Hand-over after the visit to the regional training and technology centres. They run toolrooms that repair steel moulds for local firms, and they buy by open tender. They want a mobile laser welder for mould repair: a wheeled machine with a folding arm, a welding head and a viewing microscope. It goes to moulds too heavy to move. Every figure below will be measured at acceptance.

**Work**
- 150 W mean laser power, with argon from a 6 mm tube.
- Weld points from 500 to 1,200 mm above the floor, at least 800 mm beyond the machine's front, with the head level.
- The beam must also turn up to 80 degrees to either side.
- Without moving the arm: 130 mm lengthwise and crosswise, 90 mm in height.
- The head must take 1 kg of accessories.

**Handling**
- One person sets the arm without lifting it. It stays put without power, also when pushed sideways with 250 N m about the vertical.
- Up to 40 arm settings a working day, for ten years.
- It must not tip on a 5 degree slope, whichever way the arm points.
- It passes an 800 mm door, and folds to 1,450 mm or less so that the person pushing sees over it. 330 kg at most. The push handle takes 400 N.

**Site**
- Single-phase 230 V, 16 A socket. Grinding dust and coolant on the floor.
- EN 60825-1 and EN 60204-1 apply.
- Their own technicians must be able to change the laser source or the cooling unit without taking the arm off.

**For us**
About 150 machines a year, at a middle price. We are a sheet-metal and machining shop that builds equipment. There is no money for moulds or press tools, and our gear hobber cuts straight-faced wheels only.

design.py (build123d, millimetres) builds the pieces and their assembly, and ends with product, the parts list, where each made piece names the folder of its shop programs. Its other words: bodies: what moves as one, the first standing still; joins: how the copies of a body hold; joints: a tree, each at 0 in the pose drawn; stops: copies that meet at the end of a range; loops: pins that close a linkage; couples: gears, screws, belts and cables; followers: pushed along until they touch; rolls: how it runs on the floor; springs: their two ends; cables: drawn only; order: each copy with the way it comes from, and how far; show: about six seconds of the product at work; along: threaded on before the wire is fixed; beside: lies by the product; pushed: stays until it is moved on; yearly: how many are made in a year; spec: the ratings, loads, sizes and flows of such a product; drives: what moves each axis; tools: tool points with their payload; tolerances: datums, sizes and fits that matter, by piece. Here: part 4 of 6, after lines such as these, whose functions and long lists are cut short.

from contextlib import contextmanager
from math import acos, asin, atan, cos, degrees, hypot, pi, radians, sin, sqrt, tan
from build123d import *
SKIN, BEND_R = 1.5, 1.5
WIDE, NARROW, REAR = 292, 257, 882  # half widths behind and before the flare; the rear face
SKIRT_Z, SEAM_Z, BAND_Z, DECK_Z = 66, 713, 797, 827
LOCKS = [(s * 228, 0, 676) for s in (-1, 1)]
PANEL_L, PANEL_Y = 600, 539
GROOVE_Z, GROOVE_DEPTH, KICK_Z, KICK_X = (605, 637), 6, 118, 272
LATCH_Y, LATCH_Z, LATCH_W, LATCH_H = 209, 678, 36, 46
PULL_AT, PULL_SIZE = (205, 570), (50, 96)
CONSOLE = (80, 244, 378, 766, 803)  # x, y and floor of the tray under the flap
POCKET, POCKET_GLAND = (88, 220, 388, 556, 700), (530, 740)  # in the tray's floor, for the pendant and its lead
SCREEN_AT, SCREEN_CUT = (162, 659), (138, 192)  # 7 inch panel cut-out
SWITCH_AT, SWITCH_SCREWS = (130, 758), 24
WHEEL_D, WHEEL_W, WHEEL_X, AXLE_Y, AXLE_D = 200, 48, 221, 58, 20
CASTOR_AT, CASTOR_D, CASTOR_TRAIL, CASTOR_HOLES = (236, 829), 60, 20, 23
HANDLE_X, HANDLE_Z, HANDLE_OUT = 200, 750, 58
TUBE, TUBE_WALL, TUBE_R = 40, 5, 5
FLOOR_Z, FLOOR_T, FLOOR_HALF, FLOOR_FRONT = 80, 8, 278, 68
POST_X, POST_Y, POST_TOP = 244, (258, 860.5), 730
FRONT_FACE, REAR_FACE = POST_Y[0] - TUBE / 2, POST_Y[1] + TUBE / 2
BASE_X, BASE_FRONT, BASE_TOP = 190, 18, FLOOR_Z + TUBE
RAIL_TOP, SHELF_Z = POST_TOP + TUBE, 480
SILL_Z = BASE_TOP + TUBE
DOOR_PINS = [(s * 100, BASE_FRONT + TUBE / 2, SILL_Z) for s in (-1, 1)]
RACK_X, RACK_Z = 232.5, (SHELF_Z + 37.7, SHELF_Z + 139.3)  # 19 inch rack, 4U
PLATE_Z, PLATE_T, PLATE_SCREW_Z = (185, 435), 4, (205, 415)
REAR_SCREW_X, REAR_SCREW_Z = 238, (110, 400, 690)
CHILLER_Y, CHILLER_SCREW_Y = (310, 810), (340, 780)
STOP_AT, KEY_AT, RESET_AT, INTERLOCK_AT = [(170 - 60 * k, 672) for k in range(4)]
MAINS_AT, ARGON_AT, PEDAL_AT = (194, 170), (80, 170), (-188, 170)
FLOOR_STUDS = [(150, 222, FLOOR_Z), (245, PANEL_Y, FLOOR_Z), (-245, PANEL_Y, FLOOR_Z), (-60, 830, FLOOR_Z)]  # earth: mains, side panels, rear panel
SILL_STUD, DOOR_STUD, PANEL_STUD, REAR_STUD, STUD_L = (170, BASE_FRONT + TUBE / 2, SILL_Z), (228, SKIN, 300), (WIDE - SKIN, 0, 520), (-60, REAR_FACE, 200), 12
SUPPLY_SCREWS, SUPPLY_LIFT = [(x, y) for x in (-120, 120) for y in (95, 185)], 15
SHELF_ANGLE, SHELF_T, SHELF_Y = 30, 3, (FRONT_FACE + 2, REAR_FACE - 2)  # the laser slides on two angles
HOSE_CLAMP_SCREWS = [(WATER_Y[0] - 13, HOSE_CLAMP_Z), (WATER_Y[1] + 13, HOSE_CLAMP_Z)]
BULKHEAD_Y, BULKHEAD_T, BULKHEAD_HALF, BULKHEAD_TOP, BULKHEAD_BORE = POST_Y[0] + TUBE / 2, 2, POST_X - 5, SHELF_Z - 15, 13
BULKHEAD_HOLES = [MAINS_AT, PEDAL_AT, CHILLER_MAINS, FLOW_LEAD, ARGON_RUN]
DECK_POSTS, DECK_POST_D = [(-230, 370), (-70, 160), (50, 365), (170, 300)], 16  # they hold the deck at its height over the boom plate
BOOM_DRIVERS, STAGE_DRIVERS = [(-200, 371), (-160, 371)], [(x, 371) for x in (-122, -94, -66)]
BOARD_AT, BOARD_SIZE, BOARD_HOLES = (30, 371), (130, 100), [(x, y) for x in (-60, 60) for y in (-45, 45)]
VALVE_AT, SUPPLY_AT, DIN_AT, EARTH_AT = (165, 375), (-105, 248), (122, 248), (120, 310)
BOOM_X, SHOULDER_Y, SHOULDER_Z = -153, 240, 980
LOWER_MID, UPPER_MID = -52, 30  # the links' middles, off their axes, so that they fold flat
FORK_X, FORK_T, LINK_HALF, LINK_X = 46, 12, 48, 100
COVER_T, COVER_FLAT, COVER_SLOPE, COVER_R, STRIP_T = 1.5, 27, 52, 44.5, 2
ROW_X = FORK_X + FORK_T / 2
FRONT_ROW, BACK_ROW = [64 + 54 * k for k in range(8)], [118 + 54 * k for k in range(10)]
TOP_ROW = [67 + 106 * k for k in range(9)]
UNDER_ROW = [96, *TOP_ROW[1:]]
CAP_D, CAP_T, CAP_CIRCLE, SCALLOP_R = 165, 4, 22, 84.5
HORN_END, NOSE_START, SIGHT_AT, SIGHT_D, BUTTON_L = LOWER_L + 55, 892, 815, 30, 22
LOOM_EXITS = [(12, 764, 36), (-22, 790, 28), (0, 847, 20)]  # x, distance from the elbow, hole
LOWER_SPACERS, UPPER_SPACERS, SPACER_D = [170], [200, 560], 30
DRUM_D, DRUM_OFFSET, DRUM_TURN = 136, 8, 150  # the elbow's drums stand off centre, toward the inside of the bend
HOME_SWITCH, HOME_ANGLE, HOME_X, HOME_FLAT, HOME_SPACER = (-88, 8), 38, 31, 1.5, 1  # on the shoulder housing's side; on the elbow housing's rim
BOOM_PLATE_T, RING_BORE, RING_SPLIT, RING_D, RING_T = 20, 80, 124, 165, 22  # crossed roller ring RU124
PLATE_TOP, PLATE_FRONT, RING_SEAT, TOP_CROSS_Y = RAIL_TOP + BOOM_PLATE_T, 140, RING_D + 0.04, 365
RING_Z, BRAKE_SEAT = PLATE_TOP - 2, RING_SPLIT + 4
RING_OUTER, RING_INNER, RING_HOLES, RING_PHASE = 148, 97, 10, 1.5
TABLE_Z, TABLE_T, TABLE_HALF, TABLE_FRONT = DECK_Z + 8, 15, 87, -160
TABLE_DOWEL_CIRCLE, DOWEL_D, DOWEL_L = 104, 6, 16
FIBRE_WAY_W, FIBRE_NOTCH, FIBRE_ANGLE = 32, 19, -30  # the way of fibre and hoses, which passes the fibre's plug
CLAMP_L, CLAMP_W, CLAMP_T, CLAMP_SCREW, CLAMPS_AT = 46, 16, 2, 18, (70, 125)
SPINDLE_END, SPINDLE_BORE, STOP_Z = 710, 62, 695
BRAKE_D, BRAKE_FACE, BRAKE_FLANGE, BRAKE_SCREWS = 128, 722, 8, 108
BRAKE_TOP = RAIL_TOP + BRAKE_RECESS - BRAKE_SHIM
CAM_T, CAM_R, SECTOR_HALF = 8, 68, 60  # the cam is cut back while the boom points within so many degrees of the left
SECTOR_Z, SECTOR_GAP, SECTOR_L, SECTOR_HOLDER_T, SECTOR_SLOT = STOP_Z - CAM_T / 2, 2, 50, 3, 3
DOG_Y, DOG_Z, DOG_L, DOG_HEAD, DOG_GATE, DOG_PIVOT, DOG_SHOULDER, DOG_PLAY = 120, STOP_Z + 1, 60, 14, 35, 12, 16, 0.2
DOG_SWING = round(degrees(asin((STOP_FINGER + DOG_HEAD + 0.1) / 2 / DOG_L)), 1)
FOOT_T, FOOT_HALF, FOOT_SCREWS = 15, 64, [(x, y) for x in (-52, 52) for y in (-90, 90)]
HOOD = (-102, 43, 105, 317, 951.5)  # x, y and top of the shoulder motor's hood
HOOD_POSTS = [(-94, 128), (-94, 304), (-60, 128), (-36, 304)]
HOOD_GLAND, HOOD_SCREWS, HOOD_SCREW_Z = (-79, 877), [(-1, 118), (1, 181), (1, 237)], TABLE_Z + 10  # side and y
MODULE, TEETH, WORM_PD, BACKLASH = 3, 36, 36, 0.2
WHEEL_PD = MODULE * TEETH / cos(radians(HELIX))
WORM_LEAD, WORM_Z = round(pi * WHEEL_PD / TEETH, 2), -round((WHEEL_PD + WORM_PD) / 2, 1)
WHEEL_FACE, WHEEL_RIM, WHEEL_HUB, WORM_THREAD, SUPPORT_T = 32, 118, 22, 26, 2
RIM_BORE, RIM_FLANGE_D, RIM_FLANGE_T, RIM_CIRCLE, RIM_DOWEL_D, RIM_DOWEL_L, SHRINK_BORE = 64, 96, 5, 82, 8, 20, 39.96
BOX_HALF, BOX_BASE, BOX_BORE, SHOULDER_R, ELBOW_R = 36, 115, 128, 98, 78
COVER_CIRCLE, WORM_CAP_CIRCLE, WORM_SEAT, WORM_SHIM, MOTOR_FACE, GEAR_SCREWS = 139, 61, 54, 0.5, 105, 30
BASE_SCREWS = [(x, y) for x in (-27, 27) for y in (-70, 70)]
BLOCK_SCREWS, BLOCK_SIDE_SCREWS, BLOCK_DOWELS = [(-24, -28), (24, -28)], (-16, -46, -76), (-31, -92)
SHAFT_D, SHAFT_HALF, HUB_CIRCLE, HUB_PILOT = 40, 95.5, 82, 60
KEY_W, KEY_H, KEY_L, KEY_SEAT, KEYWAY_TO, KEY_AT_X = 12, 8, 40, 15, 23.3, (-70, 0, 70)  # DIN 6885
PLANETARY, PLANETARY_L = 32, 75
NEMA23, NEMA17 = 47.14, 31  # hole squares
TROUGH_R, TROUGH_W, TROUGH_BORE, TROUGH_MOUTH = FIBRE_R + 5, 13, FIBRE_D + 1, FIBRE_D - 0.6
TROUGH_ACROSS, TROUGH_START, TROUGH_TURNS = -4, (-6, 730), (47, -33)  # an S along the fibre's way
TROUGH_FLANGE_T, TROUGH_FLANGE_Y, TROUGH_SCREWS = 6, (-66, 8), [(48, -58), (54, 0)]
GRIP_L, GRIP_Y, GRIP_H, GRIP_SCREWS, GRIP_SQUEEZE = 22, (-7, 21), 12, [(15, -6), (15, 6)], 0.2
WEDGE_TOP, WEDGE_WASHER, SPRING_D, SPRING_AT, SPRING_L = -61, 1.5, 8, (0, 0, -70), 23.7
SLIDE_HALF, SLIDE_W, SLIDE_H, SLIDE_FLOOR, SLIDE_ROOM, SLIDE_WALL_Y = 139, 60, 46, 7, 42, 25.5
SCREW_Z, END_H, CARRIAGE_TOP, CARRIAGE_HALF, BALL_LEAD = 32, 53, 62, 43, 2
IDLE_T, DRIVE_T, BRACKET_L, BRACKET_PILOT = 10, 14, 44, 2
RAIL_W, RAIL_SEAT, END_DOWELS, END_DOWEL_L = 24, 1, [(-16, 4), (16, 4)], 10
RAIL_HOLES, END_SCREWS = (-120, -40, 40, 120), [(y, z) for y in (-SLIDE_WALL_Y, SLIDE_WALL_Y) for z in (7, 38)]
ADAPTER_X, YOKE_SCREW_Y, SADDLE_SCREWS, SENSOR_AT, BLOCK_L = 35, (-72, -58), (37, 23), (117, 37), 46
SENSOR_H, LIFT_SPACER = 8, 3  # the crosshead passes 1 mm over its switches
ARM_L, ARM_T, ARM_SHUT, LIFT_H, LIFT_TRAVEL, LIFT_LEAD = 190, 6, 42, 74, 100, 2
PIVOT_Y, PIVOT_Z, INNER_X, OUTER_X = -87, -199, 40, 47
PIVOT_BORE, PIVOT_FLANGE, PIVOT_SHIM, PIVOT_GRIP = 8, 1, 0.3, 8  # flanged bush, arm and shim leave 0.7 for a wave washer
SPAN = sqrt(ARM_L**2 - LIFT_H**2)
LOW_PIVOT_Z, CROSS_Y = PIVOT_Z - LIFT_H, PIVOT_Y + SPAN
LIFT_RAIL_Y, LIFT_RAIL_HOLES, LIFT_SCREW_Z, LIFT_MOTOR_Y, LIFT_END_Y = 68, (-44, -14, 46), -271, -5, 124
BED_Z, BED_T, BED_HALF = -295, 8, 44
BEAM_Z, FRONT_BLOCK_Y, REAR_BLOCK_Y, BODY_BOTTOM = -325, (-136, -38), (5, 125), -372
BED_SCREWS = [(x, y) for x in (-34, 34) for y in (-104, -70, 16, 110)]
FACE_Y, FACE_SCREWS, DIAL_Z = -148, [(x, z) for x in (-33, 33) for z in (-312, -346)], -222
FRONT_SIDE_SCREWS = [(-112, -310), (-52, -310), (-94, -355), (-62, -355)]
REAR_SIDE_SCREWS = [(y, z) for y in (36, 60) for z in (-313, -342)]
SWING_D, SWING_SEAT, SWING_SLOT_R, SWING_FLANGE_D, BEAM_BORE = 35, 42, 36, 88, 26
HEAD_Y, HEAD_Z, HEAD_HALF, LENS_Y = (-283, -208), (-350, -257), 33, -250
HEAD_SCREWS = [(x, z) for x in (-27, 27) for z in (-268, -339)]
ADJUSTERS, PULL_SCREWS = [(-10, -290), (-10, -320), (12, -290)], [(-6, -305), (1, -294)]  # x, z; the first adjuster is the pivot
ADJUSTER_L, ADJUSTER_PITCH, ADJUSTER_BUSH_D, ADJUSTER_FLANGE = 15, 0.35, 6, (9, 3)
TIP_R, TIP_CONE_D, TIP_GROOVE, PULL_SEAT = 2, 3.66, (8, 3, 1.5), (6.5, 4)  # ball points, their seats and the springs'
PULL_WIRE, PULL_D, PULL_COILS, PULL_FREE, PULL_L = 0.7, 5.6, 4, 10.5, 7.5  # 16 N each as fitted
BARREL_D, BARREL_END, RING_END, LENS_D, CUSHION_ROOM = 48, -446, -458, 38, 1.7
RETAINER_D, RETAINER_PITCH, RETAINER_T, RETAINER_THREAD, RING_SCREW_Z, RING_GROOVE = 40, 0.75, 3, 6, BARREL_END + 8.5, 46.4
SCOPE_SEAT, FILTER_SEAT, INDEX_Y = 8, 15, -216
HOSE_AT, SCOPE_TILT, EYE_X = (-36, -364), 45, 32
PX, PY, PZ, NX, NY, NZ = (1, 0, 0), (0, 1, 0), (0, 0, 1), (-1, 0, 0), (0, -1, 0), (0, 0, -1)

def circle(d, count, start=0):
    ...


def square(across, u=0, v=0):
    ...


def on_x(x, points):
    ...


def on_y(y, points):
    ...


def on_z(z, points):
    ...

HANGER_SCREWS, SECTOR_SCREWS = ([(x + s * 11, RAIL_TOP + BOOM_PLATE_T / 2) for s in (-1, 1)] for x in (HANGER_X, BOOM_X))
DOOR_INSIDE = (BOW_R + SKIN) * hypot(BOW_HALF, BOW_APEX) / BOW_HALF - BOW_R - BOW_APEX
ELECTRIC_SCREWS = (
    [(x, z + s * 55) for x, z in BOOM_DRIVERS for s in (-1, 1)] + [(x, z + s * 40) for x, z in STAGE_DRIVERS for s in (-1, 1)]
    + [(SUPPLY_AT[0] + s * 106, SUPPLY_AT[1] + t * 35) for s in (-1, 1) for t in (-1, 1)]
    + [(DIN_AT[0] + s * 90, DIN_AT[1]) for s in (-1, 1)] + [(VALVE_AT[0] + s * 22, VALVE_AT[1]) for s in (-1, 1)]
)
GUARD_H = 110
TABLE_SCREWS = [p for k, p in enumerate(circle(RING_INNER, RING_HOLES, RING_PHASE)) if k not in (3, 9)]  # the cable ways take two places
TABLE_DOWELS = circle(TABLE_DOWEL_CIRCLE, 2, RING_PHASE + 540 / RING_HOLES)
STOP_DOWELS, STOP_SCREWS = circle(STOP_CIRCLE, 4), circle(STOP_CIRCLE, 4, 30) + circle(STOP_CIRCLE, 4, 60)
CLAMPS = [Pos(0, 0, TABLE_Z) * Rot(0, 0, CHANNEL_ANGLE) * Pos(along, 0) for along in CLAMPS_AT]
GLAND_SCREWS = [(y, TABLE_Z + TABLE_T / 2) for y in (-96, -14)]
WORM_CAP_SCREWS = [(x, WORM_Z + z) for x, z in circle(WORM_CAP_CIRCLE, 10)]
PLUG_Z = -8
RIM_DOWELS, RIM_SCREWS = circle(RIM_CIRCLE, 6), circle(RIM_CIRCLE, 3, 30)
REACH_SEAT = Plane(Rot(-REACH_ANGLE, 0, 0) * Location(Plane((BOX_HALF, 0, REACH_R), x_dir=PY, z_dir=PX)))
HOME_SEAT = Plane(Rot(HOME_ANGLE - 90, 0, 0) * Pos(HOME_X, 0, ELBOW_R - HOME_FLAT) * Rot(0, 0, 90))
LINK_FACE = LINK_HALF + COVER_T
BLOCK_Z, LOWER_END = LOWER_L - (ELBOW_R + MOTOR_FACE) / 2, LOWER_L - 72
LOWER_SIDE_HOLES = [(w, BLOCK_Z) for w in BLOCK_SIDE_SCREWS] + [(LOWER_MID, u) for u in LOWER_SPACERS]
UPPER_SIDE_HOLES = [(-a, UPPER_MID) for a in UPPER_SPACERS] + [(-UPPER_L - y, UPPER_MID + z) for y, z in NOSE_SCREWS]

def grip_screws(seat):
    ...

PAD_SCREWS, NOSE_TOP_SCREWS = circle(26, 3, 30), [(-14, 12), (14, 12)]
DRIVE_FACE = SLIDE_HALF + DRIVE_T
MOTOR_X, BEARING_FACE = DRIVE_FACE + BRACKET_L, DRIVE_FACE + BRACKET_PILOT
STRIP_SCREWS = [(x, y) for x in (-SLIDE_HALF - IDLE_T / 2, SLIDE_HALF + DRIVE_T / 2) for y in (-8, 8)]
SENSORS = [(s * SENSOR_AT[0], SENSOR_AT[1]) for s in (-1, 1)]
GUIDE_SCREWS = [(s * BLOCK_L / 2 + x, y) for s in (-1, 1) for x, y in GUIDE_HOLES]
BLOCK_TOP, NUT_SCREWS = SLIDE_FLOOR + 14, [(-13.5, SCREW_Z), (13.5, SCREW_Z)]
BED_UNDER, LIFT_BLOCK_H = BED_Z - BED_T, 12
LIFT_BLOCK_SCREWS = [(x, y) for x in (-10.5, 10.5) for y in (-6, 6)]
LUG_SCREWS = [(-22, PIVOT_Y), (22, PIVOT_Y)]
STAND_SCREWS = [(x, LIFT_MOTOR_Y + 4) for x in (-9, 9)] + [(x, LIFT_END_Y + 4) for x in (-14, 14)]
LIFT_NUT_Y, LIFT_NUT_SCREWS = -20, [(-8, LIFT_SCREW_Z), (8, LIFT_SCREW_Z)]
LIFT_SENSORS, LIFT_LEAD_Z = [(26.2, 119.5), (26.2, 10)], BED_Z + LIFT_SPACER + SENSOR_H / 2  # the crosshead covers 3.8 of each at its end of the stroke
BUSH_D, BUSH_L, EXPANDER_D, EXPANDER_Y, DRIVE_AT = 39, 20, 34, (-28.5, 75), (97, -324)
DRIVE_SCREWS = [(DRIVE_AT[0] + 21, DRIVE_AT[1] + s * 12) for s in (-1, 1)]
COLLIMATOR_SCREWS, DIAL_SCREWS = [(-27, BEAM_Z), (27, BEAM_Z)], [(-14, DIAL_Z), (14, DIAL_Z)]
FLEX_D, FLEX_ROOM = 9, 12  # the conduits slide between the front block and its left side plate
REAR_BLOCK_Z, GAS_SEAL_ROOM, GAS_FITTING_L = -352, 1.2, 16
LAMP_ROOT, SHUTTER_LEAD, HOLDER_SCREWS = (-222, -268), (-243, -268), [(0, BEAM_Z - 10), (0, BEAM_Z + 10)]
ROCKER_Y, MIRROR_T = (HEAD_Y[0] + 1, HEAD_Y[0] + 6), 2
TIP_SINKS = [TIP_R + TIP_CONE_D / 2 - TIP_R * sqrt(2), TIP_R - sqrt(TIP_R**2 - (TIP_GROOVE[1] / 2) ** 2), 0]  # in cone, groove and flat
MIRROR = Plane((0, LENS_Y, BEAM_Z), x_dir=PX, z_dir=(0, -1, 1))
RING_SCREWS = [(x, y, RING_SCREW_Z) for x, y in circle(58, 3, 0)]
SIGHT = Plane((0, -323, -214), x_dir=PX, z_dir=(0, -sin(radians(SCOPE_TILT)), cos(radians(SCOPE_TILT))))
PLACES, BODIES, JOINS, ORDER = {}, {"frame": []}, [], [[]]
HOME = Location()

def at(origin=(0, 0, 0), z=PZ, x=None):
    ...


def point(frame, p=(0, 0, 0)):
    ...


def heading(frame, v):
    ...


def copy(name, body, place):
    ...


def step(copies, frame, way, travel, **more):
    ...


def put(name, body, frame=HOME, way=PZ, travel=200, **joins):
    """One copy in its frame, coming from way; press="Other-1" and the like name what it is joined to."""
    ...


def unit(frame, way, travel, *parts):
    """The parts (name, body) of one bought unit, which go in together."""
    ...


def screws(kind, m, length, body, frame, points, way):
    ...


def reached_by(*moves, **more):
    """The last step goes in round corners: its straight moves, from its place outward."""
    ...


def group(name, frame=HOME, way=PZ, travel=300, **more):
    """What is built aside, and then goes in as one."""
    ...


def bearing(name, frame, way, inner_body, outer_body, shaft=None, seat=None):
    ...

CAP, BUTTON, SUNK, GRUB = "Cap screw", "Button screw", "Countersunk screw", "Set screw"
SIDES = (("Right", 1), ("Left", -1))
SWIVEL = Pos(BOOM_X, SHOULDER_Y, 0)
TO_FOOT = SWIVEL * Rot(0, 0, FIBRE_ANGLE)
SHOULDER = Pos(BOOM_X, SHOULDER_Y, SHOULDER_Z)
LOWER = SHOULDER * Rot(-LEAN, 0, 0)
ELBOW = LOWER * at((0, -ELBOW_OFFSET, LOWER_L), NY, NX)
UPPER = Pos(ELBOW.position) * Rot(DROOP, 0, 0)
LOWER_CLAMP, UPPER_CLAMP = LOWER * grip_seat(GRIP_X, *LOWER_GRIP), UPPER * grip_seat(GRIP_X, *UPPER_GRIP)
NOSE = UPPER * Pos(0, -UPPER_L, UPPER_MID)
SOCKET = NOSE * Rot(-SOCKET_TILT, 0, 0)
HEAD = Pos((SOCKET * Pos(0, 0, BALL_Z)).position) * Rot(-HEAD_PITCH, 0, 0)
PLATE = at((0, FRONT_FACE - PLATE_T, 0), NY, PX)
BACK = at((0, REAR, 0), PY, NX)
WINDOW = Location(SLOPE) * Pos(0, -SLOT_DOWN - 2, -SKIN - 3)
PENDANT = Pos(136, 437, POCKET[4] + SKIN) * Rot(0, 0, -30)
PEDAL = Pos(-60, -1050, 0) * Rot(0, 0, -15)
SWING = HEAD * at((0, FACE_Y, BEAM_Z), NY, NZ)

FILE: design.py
SECTOR_FACE = SHOULDER_Y - CAM_R - SECTOR_GAP
PULL_SEATS = [HEAD * at(spot, NY) for spot in on_y(HEAD_Y[0] - 6 + PULL_SEAT[1], PULL_SCREWS)]

def weld_cabinet():
    """MIG welds on the frame; the skins are TIG stitched and dressed. All is powder coated afterwards."""
    floor = put("Floor", "frame")
    rails = [put("Base rail", "frame", at((s * BASE_X, BASE_FRONT, FLOOR_Z + TUBE / 2), PY, PX), NY, weld=floor) for _, s in SIDES]
    put("Toe plate", "frame", weld=floor)
    sill = put("Front rail", "frame", at((-BASE_X, DOOR_PINS[0][1], SILL_Z - TUBE / 2), PX, NZ), NX, weld=rails)
    for spot, on in (*[(spot, floor) for spot in FLOOR_STUDS], (SILL_STUD, sill)):
        put("Weld stud", "frame", at(spot), PZ, 20, weld=on)
    for (_, s), rail in zip(SIDES, rails):
        put("Stub axle", "frame", at((s * (BASE_X - TUBE / 2), AXLE_Y, WHEEL_D / 2), (s, 0, 0)), weld=rail)
    front = [put(f"Front post {side.lower()}", "frame", Pos(s * POST_X, POST_Y[0], FLOOR_Z), weld=floor) for side, s in SIDES]
    rear = [put(f"Rear post {side.lower()}", "frame", Pos(s * POST_X, POST_Y[1], FLOOR_Z) * Rot(0, 0, 180), weld=floor) for side, s in SIDES]
    across = lambda y, top: at((TUBE / 2 - POST_X, y, top - TUBE / 2), PX, NZ)
    bearers = [put("Cross rail", "frame", across(y, SHELF_Z - SHELF_T), way, weld=posts) for y, way, posts in zip(POST_Y, (NY, PY), (front, rear))]
    put("Bulkhead", "frame", HOME, PZ, 700, weld=[floor, *front, bearers[0]])
    for (_, s), y in zip(SIDES, SHELF_Y):
        put("Laser rail", "frame", at((s * (POST_X - TUBE / 2), y, SHELF_Z - SHELF_T), (0, s, 0), (-s, 0, 0)), PY, 300, weld=bearers)
    tops = [put("Top rail", "frame", at((s * POST_X, FRONT_FACE, RAIL_TOP - TUBE / 2), PY, PX), NY, weld=pair) for (_, s), *pair in zip(SIDES, front, rear)]
    top_cross = put("Cross rail", "frame", across(TOP_CROSS_Y, RAIL_TOP), NX, weld=tops)
    handle_rail = put("Handle rail", "frame", across(POST_Y[1], RAIL_TOP), NX, weld=tops)
    plate = put("Boom plate", "frame", weld=[*tops, top_cross])
    posts = [put("Deck post", "frame", Pos(x, y, PLATE_TOP), PZ, 20, weld=plate) for x, y in DECK_POSTS]
    put("Dog seat", "frame", SWIVEL, NY, 500, weld=top_cross)
    cheeks, bands = [], []
    for (side, s), rail, front_post, rear_post in zip(SIDES, rails, front, rear):
        house = put("Wheel house", "frame", Pos(0, 97, 0) * Rot(0, 0, 90 - 90 * s), weld=rail)
        web = put("Cheek web", "frame", Pos(0, FRONT_FACE - SKIN / 2, 0) * Rot(0, 0, 90 - 90 * s), weld=front_post)
        cheeks.append(put(f"{side} cheek", "frame", HOME, (s, 0, 0), weld=[web, house]))
        corner = put("Rear corner", "frame", Pos(0, 0, (SKIRT_Z + SEAM_Z) / 2) * Rot(0, 90 - 90 * s, 0), PX, weld=rear_post)
        bands.append(put(f"{side} band", "frame", HOME, (s, 0, 0), weld=[cheeks[-1], corner]))
    rear_band = put("Rear band", "frame", HOME, PY, weld=[handle_rail, *bands])
    with group("deck"):
        deck = put("Deck", "frame", weld=[*cheeks, *bands, rear_band, *posts])
        console = put("Console tray", "frame", HOME, NZ, weld=deck)
        put("Pendant pocket", "frame", HOME, NZ, weld=console)
        put("Deck well", "frame", HOME, NZ, weld=deck)
    put("Brow", "frame", HOME, NY, weld=[deck, *cheeks])
    with group("window"):
        window = put("Window", "frame", WINDOW, glue=deck)
        put("Emission lamp", "frame", WINDOW, NZ, 30, glue=window)
    reached_by((0, 14, -14), (0, 0, -200), (0, -300, 0))
    for (side, s), rail in zip(SIDES, rails):
        put("Tube plug", "frame", at((s * BASE_X, BASE_FRONT, FLOOR_Z + TUBE / 2), PY, PX), NZ, 60, press=rail)  # it holds by ribs
        hub = at((s * WHEEL_X, AXLE_Y, WHEEL_D / 2), (s, 0, 0), PY)
        unit(hub, PZ, 120, ("Wheel centre", f"{side.lower()} wheel"), ("Tyre", f"{side.lower()} wheel"))
        put("Axle washer", "frame", hub * Pos(0, 0, WHEEL_W - 4.6), PZ, 40)
        screws(BUTTON, 8, 16, "frame", hub, [(0, 0, WHEEL_W - 2.6)], NZ)
        castor = Pos(s * CASTOR_AT[0], CASTOR_AT[1], FLOOR_Z - FLOOR_T)
        axle = at((0, CASTOR_TRAIL, CASTOR_D / 2 - FLOOR_Z + FLOOR_T), PX)
        unit(castor, NZ, 80, ("Castor plate", "frame"), ("Castor fork", f"{side.lower()} castor"), ("Castor wheel", f"{side.lower()} castor wheel", axle))
        for x, y in square(2 * CASTOR_HOLES):
            screws(BUTTON, 6, 10, "frame", castor, [(x, y, -3)], PZ)
            reached_by((0, 0, -10.5), (x, 0, 0), (0, 0, -50))
    put("Handle", "frame", at((0, REAR, HANDLE_Z), PY, PX))
    screws(CAP, 8, 20, "frame", HOME, [(s * HANDLE_X, REAR + 10, HANDLE_Z) for _, s in SIDES], NY)


def fit_switch(body, frame, spacer=None, height=0):
    """A flat limit switch along x of its frame."""
    if spacer:
        put(spacer, body, frame, PZ, 30)
    put("Limit switch", body, frame * Pos(0, 0, height), PZ, 30)
    screws(SUNK, 3, 16, body, frame, [(0, 0, height + SENSOR_H)], NZ)


def fit_swivel():
    out_at_the_front = (0, -500, 0)
    unit(SWIVEL * Pos(0, 0, RING_Z), PZ, 100, ("Swivel outer ring", "frame"), ("Swivel inner ring", "turret"))
    screws(CAP, 5, 25, "frame", SWIVEL, on_z(RING_Z + RING_T - 6, circle(RING_OUTER, RING_HOLES)), NZ)
    with group("spindle"):
        spindle = put("Spindle", "turret", SWIVEL)
        for spot in on_z(STOP_Z - CAM_T, STOP_DOWELS):
            put("Stop dowel", "turret", SWIVEL * Pos(*spot), NZ, 20, press=spindle)
        for spot in on_z(TABLE_Z - DOWEL_L / 2, TABLE_DOWELS):
            put("Dowel", "turret", SWIVEL * Pos(*spot), PZ, 20, press=spindle)
    with group("brake"):
        unit(SWIVEL, NZ, 90, ("Brake magnet", "frame"), ("Brake armature", "turret"))
        for spot in on_z(BRAKE_TOP, square(BRAKE_SCREWS)):  # each is picked in steps of 0.1, so that the released teeth clear by 0.3 all round
            put("Brake shim", "frame", SWIVEL * Pos(*spot), PZ, 20)
    reached_by((0, 0, -95), out_at_the_front)
    screws(CAP, 8, 20, "frame", SWIVEL, on_z(BRAKE_TOP - BRAKE_FLANGE, square(BRAKE_SCREWS)), PZ)
    reached_by((0, 0, -110), out_at_the_front)
    put("Stop dog", "dog", SWIVEL * Pos(0, DOG_Y, DOG_Z) * Rot(0, 0, DOG_SWING))
    reached_by((0, 0, -30), out_at_the_front)
    put("Dog screw", "frame", SWIVEL * at((0, DOG_Y, DOG_Z - DOG_PLAY), NZ))
    reached_by((0, 0, -60), out_at_the_front)
    for name in ("Stop ring", "Sector cam"):
        put(name, "turret", SWIVEL)
        reached_by((0, 0, -30), out_at_the_front)
    screws(CAP, 5, 35, "turret", SWIVEL, on_z(STOP_Z - CAM_T, STOP_SCREWS), PZ)
    with group("sector switch"):
        put("Sector holder", "frame")
        put("Sector switch", "frame", at((BOOM_X, SECTOR_FACE, SECTOR_Z), NY), PZ, 60)
        for y, way in ((PLATE_FRONT, PY), (PLATE_FRONT - SECTOR_HOLDER_T, NY)):
            put("Sector nut", "frame", at((BOOM_X, y, SECTOR_Z), way), PZ, 40)
    reached_by((0, -40, 0), (0, 0, -100), out_at_the_front)
    screws(CAP, 5, 12, "frame", HOME, on_y(PLATE_FRONT - SECTOR_HOLDER_T, SECTOR_SCREWS), PY)
    reached_by((0, -20, 0), (0, 0, -73), out_at_the_front)
    put("Fibre hanger", "frame")
    reached_by((0, -5, 0), (0, 0, -100), out_at_the_front)
    screws(CAP, 5, 10, "frame", HOME, on_y(PLATE_FRONT - 2, HANGER_SCREWS), PY)
    reached_by((0, -20, 0), (0, 0, -73), out_at_the_front)


def fit_turntable():
    """The clamps only keep the leads off the deck: leads, hoses and the fibre with its plug are drawn in, and out again, with the boom in place."""
    with group("turntable"):
        put("Turntable", "turret", SWIVEL)
        for clamp in CLAMPS:
            put("Cable clamp", "turret", SWIVEL * clamp, NZ, 20)
            screws(SUNK, 3, 8, "turret", SWIVEL * clamp, [(0, s * CLAMP_SCREW, 0) for _, s in SIDES], PZ)
    screws(CAP, 5, 45, "turret", SWIVEL, on_z(TABLE_Z + TABLE_T - 6, TABLE_SCREWS), NZ)


def fit_electrics():
    step([copy("Bulkhead grommet", "frame", at(spot, PY)) for spot in on_y(BULKHEAD_Y, BULKHEAD_HOLES)], HOME, PY, 20)
    step([copy("Supply spacer", "frame", Pos(x, y, FLOOR_Z)) for x, y in SUPPLY_SCREWS], HOME, PZ, 20)
    reached_by((0, 0, 100), (0, -400, 0))
    put("Laser supply", "frame", Pos(0, 140, FLOOR_Z + SUPPLY_LIFT))
    reached_by((0, 0, 85), (0, -400, 0))
    screws(BUTTON, 4, 30, "frame", HOME, on_z(FLOOR_Z - FLOOR_T, SUPPLY_SCREWS), PZ)
    put("Chiller", "frame", Pos(0, 0, BASE_TOP), PY, 650)
    screws(CAP, 5, 10, "frame", HOME, [(s * BASE_X, y, BASE_TOP + 3) for _, s in SIDES for y in CHILLER_SCREW_Y], NZ)
    put("Hose clamp", "frame", HOME, NX, 20)
    screws(BUTTON, 3, 8, "frame", HOME, on_x(TUBE / 2 - POST_X - 5, HOSE_CLAMP_SCREWS), PX)
    put("Laser source", "frame", Pos(0, FRONT_FACE, SHELF_Z), NY, 900)
    screws(BUTTON, 5, 10, "frame", HOME, [(s * RACK_X, FRONT_FACE - 3, z) for _, s in SIDES for z in RACK_Z], PY)
    with group("electric plate"):
        plate = put("Electric plate", "frame")
        for x, z in BOARD_HOLES:
            put("Standoff", "frame", PLATE * Pos(BOARD_AT[0] + x, BOARD_AT[1] + z, -PLATE_T), NZ, 20, press=plate)
        put("Motion board", "frame", PLATE * Pos(*BOARD_AT, 10 - PLATE_T), PZ, 40)
        screws(BUTTON, 3, 6, "frame", PLATE, [(BOARD_AT[0] + x, BOARD_AT[1] + z, 11.6 - PLATE_T) for x, z in BOARD_HOLES], NZ)
        for name, spots in (("Boom driver", BOOM_DRIVERS), ("Stage driver", STAGE_DRIVERS), ("Gas valve", [VALVE_AT]), ("Din rail", [DIN_AT])):
            for spot in spots:
                put(name, "frame", PLATE * Pos(*spot), PZ, 100)
        put("Control supply", "frame", PLATE * Pos(*SUPPLY_AT) * Rot(0, 0, 90), PZ, 100)
        for x, z in ELECTRIC_SCREWS:
            screws(BUTTON, 4, 6, "frame", PLATE, [(x, z, 1 if z == DIN_AT[1] else 2)], NZ)
        put("Earth stud", "frame", PLATE * Pos(*EARTH_AT), PZ, 20)
        for name, x in DIN_UNITS.items():
            put(name, "frame", PLATE * Pos(DIN_AT[0] + x, DIN_AT[1]), PZ, 60, clamp="Din rail-1")
    reached_by((0, -10, 0), (0, 0, 36), (0, -350, 0))
    screws(BUTTON, 5, 10, "frame", PLATE, [(s * RACK_X, z, 0) for _, s in SIDES for z in PLATE_SCREW_Z], NZ)
    switch = at((NARROW, *SWITCH_AT), PX, PY)
    body = put("Switch block", "frame", switch * Pos(0, 0, -SKIN), NZ, 40)
    reached_by((-40, 0, 0), (0, 0, -150), (0, -400, 0))
    put("Switch plate", "frame", switch, PZ, 40)
    screws(BUTTON, 4, 12, "frame", switch, on_z(3, square(2 * SWITCH_SCREWS)), NZ)
    put("Switch handle", "frame", switch * Pos(0, 0, 8.5), PZ, 40, press=body)
    put("Touchscreen", "frame", Pos(*SCREEN_AT, CONSOLE[4] + SKIN), PZ, 80, clamp="Console tray-1")
    gland = at((POCKET[0], *POCKET_GLAND), NX, PY)
    put("Cable gland", "frame", gland)
    reached_by((-40, 0, 0), (0, 0, -50), (0, 500, 0))
    put("Gland nut", "frame", gland * Pos(0, 0, -SKIN - 4), NZ, 30)
    put("Pendant", "frame", PENDANT, rests="Pendant pocket-1")  # stowed; in use it stands on the deck or is held
    with group("flap"):
        flap, (x0, x1, y0, y1, _) = put("Flap", "flap"), CONSOLE
        for x, y in ((x, y) for x in (x0 + 5.5, x1 - 5.5) for y in (y0 + 5.5, y1 - 5.5)):  # in the corners of the deck's opening
            put("Weld pin", "flap", at((x, y, DECK_Z), NZ), PZ, 20, weld=flap)
        put("Flush pull", "flap", Pos(*PULL_AT, DECK_Z + SKIN), PZ, 40, clamp=flap)


DIN_UNITS = {"Safety relay": -68, "Contactor": -32, "Breaker": 11, "Terminals": 56, "Fuse terminal": 83.2}


def close_cabinet():
    """Door and side panels tip out and lift off for service, the way back of how they go in here; they stand in the frame's body"""
    screws(CAP, 6, 16, "frame", HOME, DOOR_PINS, NZ)
    locks = [at(p, NY, PX) for p in LOCKS]
    with group("door"):
        door = put("Door", "frame")
        put("Door sill", "frame", HOME, PY, 100, weld=door)
        put("Door hook", "frame", Pos(0, DOOR_INSIDE, SEAM_Z), PY, 100, weld=door)
        put("Weld stud", "frame", at(DOOR_STUD, PY), PZ, 20, weld=door)
        for lock in locks:
            put("Lock", "frame", lock, PZ, 40)
            put("Lock nut", "frame", lock * Pos(0, 0, -SKIN - 4) * Rot(0, 0, 30), NZ, 30)
    reached_by((0, 0, 7), (0, -38, 0), (0, 0, -25), (0, -200, 0), turn={"at": [0, 0, SILL_Z], "axis": list(PX), "angle": 2})
    for lock, s in zip(locks, (-1, 1)):
        over_the_laser = (0, 60, 0), (-s * 60, 0, -6), (0, 950, 0)
        put("Lock cam", "frame", lock * Pos(0, 0, -14.5) * Rot(0, 0, 90 - 90 * s))
        reached_by(*over_the_laser)
        screws(BUTTON, 4, 10, "frame", lock, [(0, 0, -17.5)], PZ)
        reached_by(*over_the_laser)
    for side, s in SIDES:
        frame = Pos(0, PANEL_Y, 0) * Rot(0, 0, 90 - 90 * s)
        with group(f"{side.lower()} panel", frame, (0.3, 0, 1), 100, turn={"at": point(frame, (KICK_X, 0, FLOOR_Z)), "axis": heading(frame, PY), "angle": 8}):
            panel = put("Side panel", "frame", frame)
            put("Weld stud", "frame", frame * at(PANEL_STUD, NX), PZ, 20, weld=panel)
            for y in (-LATCH_Y, LATCH_Y):
                spot = frame * at((WIDE, y, LATCH_Z), PX, PY)
                latch = put("Latch", "frame", spot, NZ, 30, clamp=panel, snap=f"{side} band-1")
                put("Latch bezel", "frame", spot, PZ, 20, press=latch)
    with group("rear panel", HOME, PY, 100):
        panel = put("Rear panel", "frame")
        put("Weld stud", "frame", at(REAR_STUD, NY), PZ, 20, weld=panel)
        switches = zip(("Stop button", "Key switch", "Reset button", "Interlock socket"), ["Switch nut"] * 4, (STOP_AT, KEY_AT, RESET_AT, INTERLOCK_AT))
        for name, behind, (x, z) in (*switches, *[("Cable gland", "Gland nut", spot) for spot in (MAINS_AT, PEDAL_AT)], ("Gas inlet", "Inlet nut", ARGON_AT)):
            put(name, "frame", BACK * Pos(-x, z), PZ, 60)
            put(behind, "frame", BACK * Pos(-x, z, -SKIN - 4), NZ, 60)
    screws(BUTTON, 5, 10, "frame", BACK, [(s * REAR_SCREW_X, z, 0) for _, s in SIDES for z in REAR_SCREW_Z], NZ)
    unit(PEDAL, PZ, 200, ("Pedal", "frame"), ("Pedal stop", "frame", Pos(0, -25, GUARD_H)))


def build_gearbox(joint, box, r, fixed, link, moving):
    """The worm gearbox in the frame box; the keys point along z of the link that it turns."""
    worm_body, rotor_body = f"{joint} worm", f"{joint} rotor"
    output = link * at(z=PX, x=PZ)
    tips = [(box.inverse() * output * Pos(x, y)).position for x, y in circle(WHEEL_PD, TEETH)]
    nearest = min(tips, key=lambda p: p.Z)
    worm_frame = box * at((0, 0, WORM_Z), PY, PZ) * Rot(0, 0, -360 * atan(nearest.Y / -nearest.Z) * WHEEL_PD / 2 / WORM_LEAD)
    put(f"{joint.title()} housing", fixed, box)
    with group(f"{joint} wheel", output, PZ, 140):
        shaft = put("Output shaft", moving, output)
        for turn in (0, 180):
            put("Key", moving, output * Rot(0, 0, turn) * Pos(KEY_SEAT, 0, 0), PX, 20, press=shaft)  # all keys are tapped into P9 seats; drawn size for size
        with group(f"{joint} rim", output, PZ, 130):
            hub = put("Wheel hub", moving, output, press=shaft)
            rim = put("Worm wheel", moving, output, NZ, 50)
            screws(SUNK, 5, 16, moving, output, on_z(WHEEL_FACE / 2 + RIM_FLANGE_T, RIM_SCREWS), NZ)
            for spot in on_z(WHEEL_FACE / 2 + RIM_FLANGE_T - RIM_DOWEL_L, RIM_DOWELS):
                put("Rim dowel", moving, output * Pos(*spot), PZ, 25, press=[hub, rim])
    for s in (-1, 1):
        side = box * at(z=(s, 0, 0), x=PY)
        with group(f"{joint} cover {s:+}", side, PZ, 90):
            cover = put("Gear cover", fixed, side)
            bearing("Output bearing", side * Pos(0, 0, WHEEL_HUB), NZ, moving, fixed, shaft, cover)
            put("Shaft seal", fixed, side * Pos(0, 0, BOX_HALF + 3), PZ, 20, press=cover)
        screws(SUNK, 5, 16, fixed, side, on_z(BOX_HALF + 8, circle(COVER_CIRCLE, 6, 30)), NZ)
    worm = step([copy("Worm", worm_body, worm_frame)], worm_frame, PZ, 200, lead=WORM_LEAD, at=point(worm_frame))[0]
    put("Support ring", worm_body, worm_frame * Pos(0, 0, -WORM_SEAT), NZ, 60)
    for s in (-1, 1):
        end = box * at((0, 0, WORM_Z), (0, s, 0), PX)
        bearing("Worm bearing", end * Pos(0, 0, WORM_SEAT), PZ, worm_body, fixed, worm)
        if r > ELBOW_R:
            put("Bearing spacer", fixed, end * Pos(0, 0, WORM_SEAT + 15), PZ, 40)
    put("Worm shim", fixed, box * at((0, 9 - r, WORM_Z), NY, PX), PZ, 30)  # picked to leave 0.02 of end play
    put("Worm cap", fixed, box * at((0, -r, WORM_Z), NY, PX), PZ, 30)
    screws(SUNK, 3, 12, fixed, box, on_y(-r - 5, WORM_CAP_SCREWS), PY)
    screws(BUTTON, 6, 8, fixed, box, [(0, -r, PLUG_Z)], PY)
    for x in KEY_AT_X[::2]:
        put("Key", moving, output * Pos(KEY_SEAT, 0, x), PX, 20, press=shaft)
    if r > ELBOW_R:
        put("Motor flange", fixed, box, PY, 40)
        fit_switch(fixed, box * at((BOX_HALF, *HOME_SWITCH), PX, PZ), "Switch spacer", HOME_SPACER)  # the edge of the lower side plate passes it
        fit_switch(fixed, box * Location(REACH_SEAT), "Switch spacer", HOME_SPACER)
    else:
        fit_switch(fixed, box * Location(HOME_SEAT), "Switch spacer", HOME_SPACER)  # the end of the under strip passes it
        put("Elbow block", fixed, box, PY, 40)
        screws(CAP, 8, 30, fixed, box, on_y(MOTOR_FACE - 9, BLOCK_SCREWS), NY)
    gear = box * at((0, MOTOR_FACE, WORM_Z), PY, PZ)
    turning = gear.inverse() * worm_frame * Pos(0, 0, MOTOR_FACE)
    parts = unit(gear, PZ, 60, ("Planetary case", fixed), ("Planetary output", worm_body, turning), ("Planetary input", rotor_body))
    screws(CAP, 5, 25 if r > ELBOW_R else 45, fixed, gear, on_z(8, square(2 * GEAR_SCREWS)), NZ)
    motor = unit(gear * Pos(0, 0, PLANETARY_L) * Rot(0, 0, 90 if r > ELBOW_R else -90), PZ, 40, ("Boom motor", fixed), ("Boom rotor", rotor_body))
    JOINS.append([motor[1], parts[2], "clamp"])
    screws(CAP, 4, 12, fixed, gear, on_z(PLANETARY_L + 5, square(NEMA23)), NZ)


def fit_fork(link, body, plate):
    for side, s in SIDES:
        hub = link * at(z=(s, 0, 0), x=PZ)
        with group(f"{side.lower()} {plate.lower()}", hub, PZ, 80):
            put(plate, body, link * Pos(s * ROW_X, 0, 0))
            put("Hub", body, hub, PZ, 40)
            screws(CAP, 8, 20, body, hub, on_z(FORK_X + FORK_T + 8, circle(HUB_CIRCLE, 6, 30)), NZ)  # grade 12.9, with locking compound


def tie_fork(link, body, holes):
    for _, s in SIDES:
        screws(CAP, 8, 25, body, link, on_x(s * (FORK_X + FORK_T), holes), (-s, 0, 0))

def build_boom():
    with group("shoulder gearbox"):
        build_gearbox("shoulder", SHOULDER, SHOULDER_R, "turret", LOWER, "lower link")
        put("Shoulder foot", "turret", SWIVEL * Pos(0, 0, TABLE_Z + TABLE_T), NZ, 40)
        screws(CAP, 8, 20, "turret", SWIVEL, on_z(TABLE_Z + TABLE_T + 9, BASE_SCREWS), PZ)
    screws(CAP, 10, 30, "turret", SWIVEL, on_z(TABLE_Z + TABLE_T + FOOT_T, FOOT_SCREWS), NZ)
    step([copy("Hood post", "turret", SWIVEL * Pos(x, y, TABLE_Z + TABLE_T)) for x, y in HOOD_POSTS], HOME, PZ, 20)
    with group("hood"):
        put("Motor hood", "turret", SWIVEL)
        gland = SWIVEL * at((HOOD_GLAND[0], HOOD[2], HOOD_GLAND[1]), NY, PX)
        put("Sleeve gland", "turret", gland, PZ, 30)
        put("Sleeve nut", "turret", gland * Pos(0, 0, -SKIN - 4) * Rot(0, 0, 30), NZ, 30)
    screws(BUTTON, 4, 8, "turret", SWIVEL, on_z(HOOD[4], HOOD_POSTS), NZ)
    for s, y in HOOD_SCREWS:
        screws(CAP, 4, 12, "turret", SWIVEL, [(HOOD[s > 0], y, HOOD_SCREW_Z)], (-s, 0, 0))
    fit_fork(LOWER, "lower link", "Lower side plate")
    for u in LOWER_SPACERS:
        put("Link spacer", "lower link", LOWER * at((0, LOWER_MID, u), PX, PY), NX, 100)
    with group("elbow gearbox", LOWER, NY, 300):
        build_gearbox("elbow", ELBOW, ELBOW_R, "lower link", UPPER, "upper link")
    for s, w in ((s, w) for _, s in SIDES for w in BLOCK_DOWELS):
        put("Dowel", "lower link", LOWER * at((s * (FORK_X - 8), w, BLOCK_Z), (s, 0, 0)), PZ, 25, press="Elbow block-1")
    tie_fork(LOWER, "lower link", LOWER_SIDE_HOLES)
    fit_fork(UPPER, "upper link", "Upper side plate")
    for a in UPPER_SPACERS:
        put("Link spacer", "upper link", UPPER * at((0, -a, UPPER_MID), PX, PZ), PX, 100)
    put("Nose block", "upper link", NOSE, NY, 150)
    screws(SUNK, 4, 12, "upper link", NOSE, on_z(LINK_FACE, NOSE_TOP_SCREWS), NZ)
    tie_fork(UPPER, "upper link", UPPER_SIDE_HOLES)
    put("Socket cap", "upper link", SOCKET, NZ, 40)
    screws(CAP, 6, 25, "upper link", SOCKET, on_z(WEDGE_TOP + WEDGE_WASHER + 6.5, PAD_SCREWS), PZ)
    put("Fibre guide", "turret", SWIVEL)
    reached_by(point(Rot(0, 0, FIBRE_ANGLE), (100, 0, 80)), turn={"at": point(TO_FOOT, (TROUGH_START[0] + TROUGH_R, 0, TROUGH_START[1])), "axis": heading(TO_FOOT, PY), "angle": TROUGH_TURNS[0]})  # along its lower arc
    screws(BUTTON, 3, 12, "turret", SWIVEL, on_z(TABLE_Z + TABLE_T + FOOT_T + TROUGH_FLANGE_T, TROUGH_SCREWS), NZ)
    put("Sleeve foot", "turret", SWIVEL, PX, 60)
    screws(BUTTON, 4, 12, "turret", SWIVEL, on_x(TABLE_HALF + 4, GLAND_SCREWS), NX)
    for body, seat in (("lower link", LOWER_CLAMP), ("upper link", UPPER_CLAMP)):
        for turn in (180, 0):
            step([copy("Fibre clamp", body, seat * Rot(0, turn, 0))], seat, PX, 40)
        screws(BUTTON, 4, 30, body, seat, grip_screws(Pos(GRIP_H, 0, 0)), NX)
    for side, s in SIDES:
        put("Slotted drum" if s > 0 else "Elbow drum", "upper link", UPPER * at(z=(s, 0, 0), x=PZ) * Rot(0, 0, s * DRUM_TURN), PZ, 60)
        put(f"{side} lower cover", "lower link", LOWER, (s, 0, 0), 100)
        cover = put(f"{side} upper cover", "upper link", UPPER, (s, 0, 0), 100)
        put("Release button", "upper link", UPPER * at((s * LINK_X, -SIGHT_AT, UPPER_MID), (s, 0, 0)), PZ, 20, snap=cover)
        put("Nose cap", "upper link", NOSE * Rot(0, 90 - 90 * s, 0), PX, 100)
    strips = (
        ("Front strip", "lower link", LOWER * at((0, LOWER_MID - LINK_FACE, 0), NY, PX), FRONT_ROW),
        ("Back strip", "lower link", LOWER * at((0, LOWER_MID + LINK_FACE, 0), PY, NX), BACK_ROW),
        ("Top strip", "upper link", UPPER * at((0, 0, UPPER_MID + LINK_FACE), PZ, NX), TOP_ROW),
        ("Under strip", "upper link", UNDER, UNDER_ROW),
    )
    for name, body, frame, row in strips:
        put(name, body, frame, PZ, 20)
        screws(BUTTON, 4, 10, body, frame, [(s * ROW_X, y, STRIP_T) for _, s in SIDES for y in row], NZ)
    for name, (x, a, _) in zip(("Exit grommet", "Wire grommet", "Small grommet"), LOOM_EXITS):
        put(name, "upper link", UNDER * Pos(x, a), PZ, 20)
    for link, body in ((LOWER, "lower link"), (UPPER, "upper link")):
        for _, s in SIDES:
            hub = link * at(z=(s, 0, 0), x=PZ)
            put("Joint cap", body, hub * Pos(0, 0, LINK_X - CAP_T), PZ, 30)
            screws(SUNK, 4, 16, body, hub, on_z(LINK_X, circle(CAP_CIRCLE, 4, 45)), NZ)


UNDER = UPPER * at((0, 0, UPPER_MID - LINK_FACE), NZ, PX)


def build_slide(axis, frame, fixed, position, wall):
    """A slide whose body belongs to fixed and whose carriage, on the saddle, stands at position; wall is the side of its switches."""
    screw_body, carried = f"{axis} screw", frame * Pos(position, 0, 0)
    line = lambda x, way=PX: frame * at((x, 0, SCREW_Z), way, PY)
    channel = put("Slide body", fixed, frame)
    for s, (y, z) in ((s, spot) for s in (-1, 1) for spot in END_DOWELS):
        put("End dowel", fixed, frame * at((s * (SLIDE_HALF - END_DOWEL_L / 2), y, z), (s, 0, 0)), PZ, 15, press=channel)
    unit(frame * Pos(0, 0, SLIDE_FLOOR), PZ, 80, ("Slide rail", fixed), *[("Slide block", "saddle", Pos(position + s * BLOCK_L / 2, 0, 0)) for s in (-1, 1)])
    screws(BUTTON, 4, 10, fixed, frame, [(x, 0, 2.5) for x in RAIL_HOLES], PZ)
    for spot in on_y(wall * SLIDE_W / 2, SENSORS):
        put("Slide switch", fixed, frame * at(spot, (0, wall, 0), PX), PZ, 20)
    put("Carriage", "saddle", carried, PZ, 60)
    screws(CAP, 3, 25, "saddle", carried, on_z(END_H - 10, GUIDE_SCREWS), NZ)
    with group(f"{axis} drive", frame, PX, 340):
        screw, _ = unit(line(0), PZ, 100, ("Ball screw", screw_body), ("Ball nut", "saddle", Pos(0, 0, position + CARRIAGE_HALF)))
        end = put("Drive end", fixed, frame, PX, 60)
        for x in (12, 6):
            bearing("Fixed bearing", line(BEARING_FACE - x), PZ, screw_body, fixed, screw, end)
        put("Bearing locknut", screw_body, line(BEARING_FACE), PZ, 30)
        coupling = put("Coupling", screw_body, line(BEARING_FACE + 8), PZ, 30, clamp=screw)
        put("Motor bracket", fixed, frame, PX, 60)
        _, rotor = unit(line(MOTOR_X), PZ, 40, ("Slide motor", fixed), ("Slide rotor", screw_body))
        JOINS.append([rotor, coupling, "clamp"])
        screws(CAP, 3, 60, fixed, frame, on_x(SLIDE_HALF + 3, square(NEMA17, 0, SCREW_Z)), PX)
    screws(CAP, 4, 12, "saddle", carried, on_x(CARRIAGE_HALF + 5, NUT_SCREWS), NX)
    screws(CAP, 4, 25, fixed, frame, on_x(DRIVE_FACE, END_SCREWS), NX)
    bearing("Idle bearing", line(-SLIDE_HALF - 6), NZ, screw_body, fixed, screw)
    put("Idle end", fixed, frame, NX, 30)
    screws(CAP, 4, 20, fixed, frame, on_x(-SLIDE_HALF - IDLE_T, END_SCREWS), PX)
    put("Slide strip", fixed, frame, PZ, 30)
    screws(BUTTON, 3, 6, fixed, frame, on_z(END_H + 1.5, STRIP_SCREWS), NZ)


ARM_TURN = degrees(asin(LIFT_H / ARM_L) - asin(ARM_SHUT / ARM_L))
MIDDLE_PIVOT = (PIVOT_Y + SPAN / 2, PIVOT_Z - LIFT_H / 2)
LIFT_LINE = HEAD * at((0, LIFT_MOTOR_Y, LIFT_SCREW_Z), NY, PX)


def fit_lift_rail(frame, fixed, moving):
    unit(frame, PZ, 40, ("Lift rail", fixed), ("Lift block", moving, Pos(0, CROSS_Y - LIFT_RAIL_Y, 0)))
    screws(CAP, 3, 8, fixed, frame, [(0, y, 2.5) for y in LIFT_RAIL_HOLES], NZ)


def build_carrier():
    crosshead = HEAD * Pos(0, CROSS_Y, 0)
    put("Bed plate", "carrier", HEAD)
    fit_lift_rail(HEAD * Pos(0, LIFT_RAIL_Y, BED_Z), "carrier", "lower crosshead")
    for spot in LIFT_SENSORS:
        fit_switch("carrier", HEAD * Pos(*spot, BED_Z) * Rot(0, 0, 90), "Lift spacer", LIFT_SPACER)
    with group("lift drive", HEAD, PZ, 60):
        _, screw, _ = unit(LIFT_LINE, PZ, 50, ("Lift motor", "carrier"), ("Lift screw", "z screw"), ("Lift nut", "lower crosshead", Pos(0, 0, LIFT_MOTOR_Y - CROSS_Y - LIFT_NUT_Y)))
        put("Motor stand", "carrier", HEAD, PY, 180)
        screws(BUTTON, 3, 12, "carrier", HEAD, on_y(LIFT_MOTOR_Y + 8, square(NEMA17, 0, LIFT_SCREW_Z)), NY)
        put("Lower crosshead", "lower crosshead", crosshead, PY, 100)
        screws(CAP, 3, 8, "lower crosshead", crosshead, on_y(LIFT_NUT_Y - 3.5, LIFT_NUT_SCREWS), PY)
        with group("lift bearing", HEAD, PY, 40):
            stand = put("Bearing stand", "carrier", HEAD)
            bearing("Lift bearing", HEAD * at((0, LIFT_END_Y, LIFT_SCREW_Z), PY), NZ, "z screw", "carrier", screw, stand)
        behind = HEAD * at((0, LIFT_END_Y + 8, LIFT_SCREW_Z), PY)  # the load hangs on this bearing, and not on the motor's
        unit(behind, PZ, 30, ("Thrust ring", "carrier"), ("Thrust washer", "z screw", Pos(0, 0, 3)))
        put("Lift locknut", "z screw", behind * Pos(0, 0, 4), PZ, 30)
        put("Lift knob", "z screw", behind * Pos(0, 0, 8.7), PZ, 30)  # jammed against the nut, so that both are locked
    screws(SUNK, 4, 16, "carrier", HEAD, on_z(BED_UNDER, STAND_SCREWS), PZ)
    screws(CAP, 3, 20, "lower crosshead", crosshead, on_z(LIFT_SCREW_Z + 5, LIFT_BLOCK_SCREWS), NZ)
    put("Pivot lug", "carrier", HEAD, PZ, 50)
    screws(CAP, 5, 30, "carrier", HEAD, on_z(LOW_PIVOT_Z + 1, LUG_SCREWS), NZ)
    with group("front block", HEAD, NY, 150):
        front = put("Front block", "carrier", HEAD)
        for y, way in zip(FRONT_BLOCK_Y, (PY, NY)):
            put("Swing bush", "carrier", HEAD * at((0, y, BEAM_Z), way), NZ, 30, press=front)
        put("Gas fitting", "carrier", HEAD * at(*on_y(FRONT_BLOCK_Y[1], [HOSE_AT]), PY), PZ, 20)
        put("Gas seal", "carrier", HEAD * at(*on_y(FRONT_BLOCK_Y[0] + GAS_SEAL_ROOM / 2, [HOSE_AT]), NY), PZ, 20)
        put("Face plate", "carrier", HEAD, NY, 30)
        screws(SUNK, 5, 20, "carrier", HEAD, on_y(FACE_Y, FACE_SCREWS), PY)
        put("Dial", "carrier", HEAD * at((0, FACE_Y, DIAL_Z), NY, PX), PZ, 30)
        screws(CAP, 3, 16, "carrier", HEAD, on_y(FRONT_BLOCK_Y[0], DIAL_SCREWS), NY)
        with group("welding head", HEAD, NY, 150):
            build_head()
        put("Swing collar", "head", SWING * Pos(0, 0, FACE_Y - FRONT_BLOCK_Y[1] - 8.1), NZ, 30)
        screws(GRUB, 4, 4, "head", SWING, [(SWING_D / 2 + 3.97, 0, FACE_Y - FRONT_BLOCK_Y[1] - 4.1)], NX)
        put("Swing lever", "carrier", SWING * Pos(SWING_SLOT_R, 0, 6), PZ, 20)
    with group("rear block", HEAD, NZ, 100):
        put("Rear block", "carrier", HEAD)
        put("Beam expander", "carrier", HEAD * at((0, EXPANDER_Y[0], BEAM_Z), PY), NZ, 100)
        screws(GRUB, 5, 10, "carrier", HEAD, [(0, 30, BEAM_Z - EXPANDER_D / 2 - 10)], PZ)
        socket = put("Collimator", "carrier", HEAD * at((0, REAR_BLOCK_Y[1], BEAM_Z), PY, PX), PZ, 60)
        screws(CAP, 4, 12, "carrier", HEAD, on_y(REAR_BLOCK_Y[1] + 6, COLLIMATOR_SCREWS), NY)
    screws(CAP, 4, 16, "carrier", HEAD, on_z(BED_Z, BED_SCREWS), NZ)
    step([copy("Plate spacer", "carrier", HEAD * at(spot, NX)) for spot in on_x(-BED_HALF, FRONT_SIDE_SCREWS)], HEAD, NX, 20)
    for _, s in SIDES:
        for name, holes, off in (("Front side plate", FRONT_SIDE_SCREWS, FLEX_ROOM * (s < 0)), ("Rear side plate", REAR_SIDE_SCREWS, 0)):
            put(name, "carrier", HEAD * Pos(s * (BED_HALF + off + 1.5), 0, 0), (s, 0, 0), 30)
            screws(BUTTON, 3, 8 + off, "carrier", HEAD, on_x(s * (BED_HALF + off + 3), holes), (-s, 0, 0))
    put("Expander drive", "carrier", HEAD * at((-BED_HALF - 3, *DRIVE_AT), NX, PY), PZ, 40)
    screws(BUTTON, 3, 12, "carrier", HEAD, on_x(-BED_HALF - 6, DRIVE_SCREWS), PX)
    put("Fibre plug", "carrier", HEAD * at((0, REAR_BLOCK_Y[1] + 34, BEAM_Z), PY), PZ, 40, clamp=socket)  # a bayonet with a clamp ring


def build_head():
    (front, back), (low, high), lens = HEAD_Y, HEAD_Z, HEAD * Pos(0, LENS_Y, 0)
    housing = put("Head block", "head", HEAD)
    tube = put("Swing tube", "head", SWING, NZ, 30)
    put("Swing flange", "head", SWING, NZ, 140, press=tube)
    for _, s in SIDES:
        screws(SUNK, 4, 20, "head", HEAD, [(s * HEAD_HALF, back - 6, BEAM_Z)], (-s, 0, 0))
    with group("mirror mount", HEAD, NY, 70):
        put("Mirror rocker", "head", HEAD)
        holder = put("Mirror holder", "head", HEAD, PY, 30)
        screws(SUNK, 3, 10, "head", HEAD, on_y(ROCKER_Y[0], HOLDER_SCREWS), PY)
        put("Mirror", "head", HEAD * Location(MIRROR), NZ, 20, glue=holder)
        with group("head cover", HEAD, NY, 20):
            cover = put("Head cover", "head", HEAD)
            for spot in on_y(front - 6, ADJUSTERS):
                put("Adjuster bush", "head", HEAD * at(spot, NY), PZ, 20, press=cover)
        for seat in PULL_SEATS:
            put("Pull spring", "head", seat, PZ, 20)
            put("Pull screw", "head", seat * Pos(0, 0, PULL_L), PZ, 20)
        for (x, z), sink in zip(ADJUSTERS, TIP_SINKS):
            put("Adjuster", "head", HEAD * at((x, ROCKER_Y[0] - ADJUSTER_L + sink, z), NY), PZ, 20)
    screws(SUNK, 4, 12, "head", HEAD, on_y(front - 6, HEAD_SCREWS), PY)
    with group("barrel", HEAD, NZ, 30):
        put("Barrel", "head", lens)
        put("Focus lens", "head", lens * Pos(0, 0, BARREL_END + CUSHION_ROOM + RETAINER_T), NZ, 30)
        put("Lens retainer", "head", lens * Pos(0, 0, BARREL_END + CUSHION_ROOM), NZ, 20)
        put("Lens cushion", "head", lens * Pos(0, 0, BARREL_END + CUSHION_ROOM / 2), NZ, 20)
        put("Cover glass", "head", lens * Pos(0, 0, BARREL_END - 2), NZ, 20)
        put("Lens ring", "head", lens, NZ, 30)
        for x, y, z in RING_SCREWS:
            screws(GRUB, 3, 5, "head", lens, [(x * (RING_GROOVE / 2 + 5) / 29, y * (RING_GROOVE / 2 + 5) / 29, z)], (-x, -y, 0))
        put("Air fitting", "head", lens * Pos(-29, 0, RING_END + 5.5), NX, 20)
    for _, s in SIDES:
        screws(GRUB, 4, 10, "head", lens, [(s * 29.98, 0, low + 3.8)], (-s, 0, 0))
    put("Filter", "head", lens * Pos(0, 0, high - FILTER_SEAT), PZ, 30)
    put("Shutter", "head", lens * Pos(0, 0, high - FILTER_SEAT + 2), PZ, 30)
    put("Shutter ring", "head", lens * Pos(0, 0, high - FILTER_SEAT + 5.9), PZ, 30, clamp=housing)
    unit(HEAD, PZ, 30, ("Microscope", "head"), *[("Eyepiece", "head", Location(SIGHT) * Pos(s * EYE_X, 0, 0)) for _, s in SIDES])
    for _, s in SIDES:  # their tips draw the dovetail down
        put("Microscope screw", "head", lens * at((s * (HEAD_HALF + 2.3), 0, high - SCOPE_SEAT / 2), (s, 0, 0)), PZ, 20)
    put("Lamp", "head", HEAD, PX, 20)


def fit_arm(name, body, s, face, turn, pivots):
    """A scissor arm on side s, with its bushes' flanges on face; a pivot is (body of its screw, y, z)."""
    seats = [(on, HEAD * at((s * face, y, z), (s, 0, 0))) for on, y, z in pivots]
    with group(body, HEAD, (s, 0, 0), 40):
        arm = put(name, body, HEAD * Pos(s * (face + PIVOT_FLANGE + ARM_T / 2), *MIDDLE_PIVOT) * turn)
        for _, seat in seats:
            put("Pivot bush", body, seat, NZ, 20, press=arm)
    for on, seat in seats:
        with group(f"{body} on {on}", seat, PZ, 20):
            put("Shoulder screw", on, seat * Pos(0, 0, PIVOT_GRIP))
            put("Wave washer", on, seat * Pos(0, 0, PIVOT_GRIP - 0.6), NZ, 20)
            put("Pivot shim", on, seat * Pos(0, 0, PIVOT_FLANGE + ARM_T), NZ, 20)
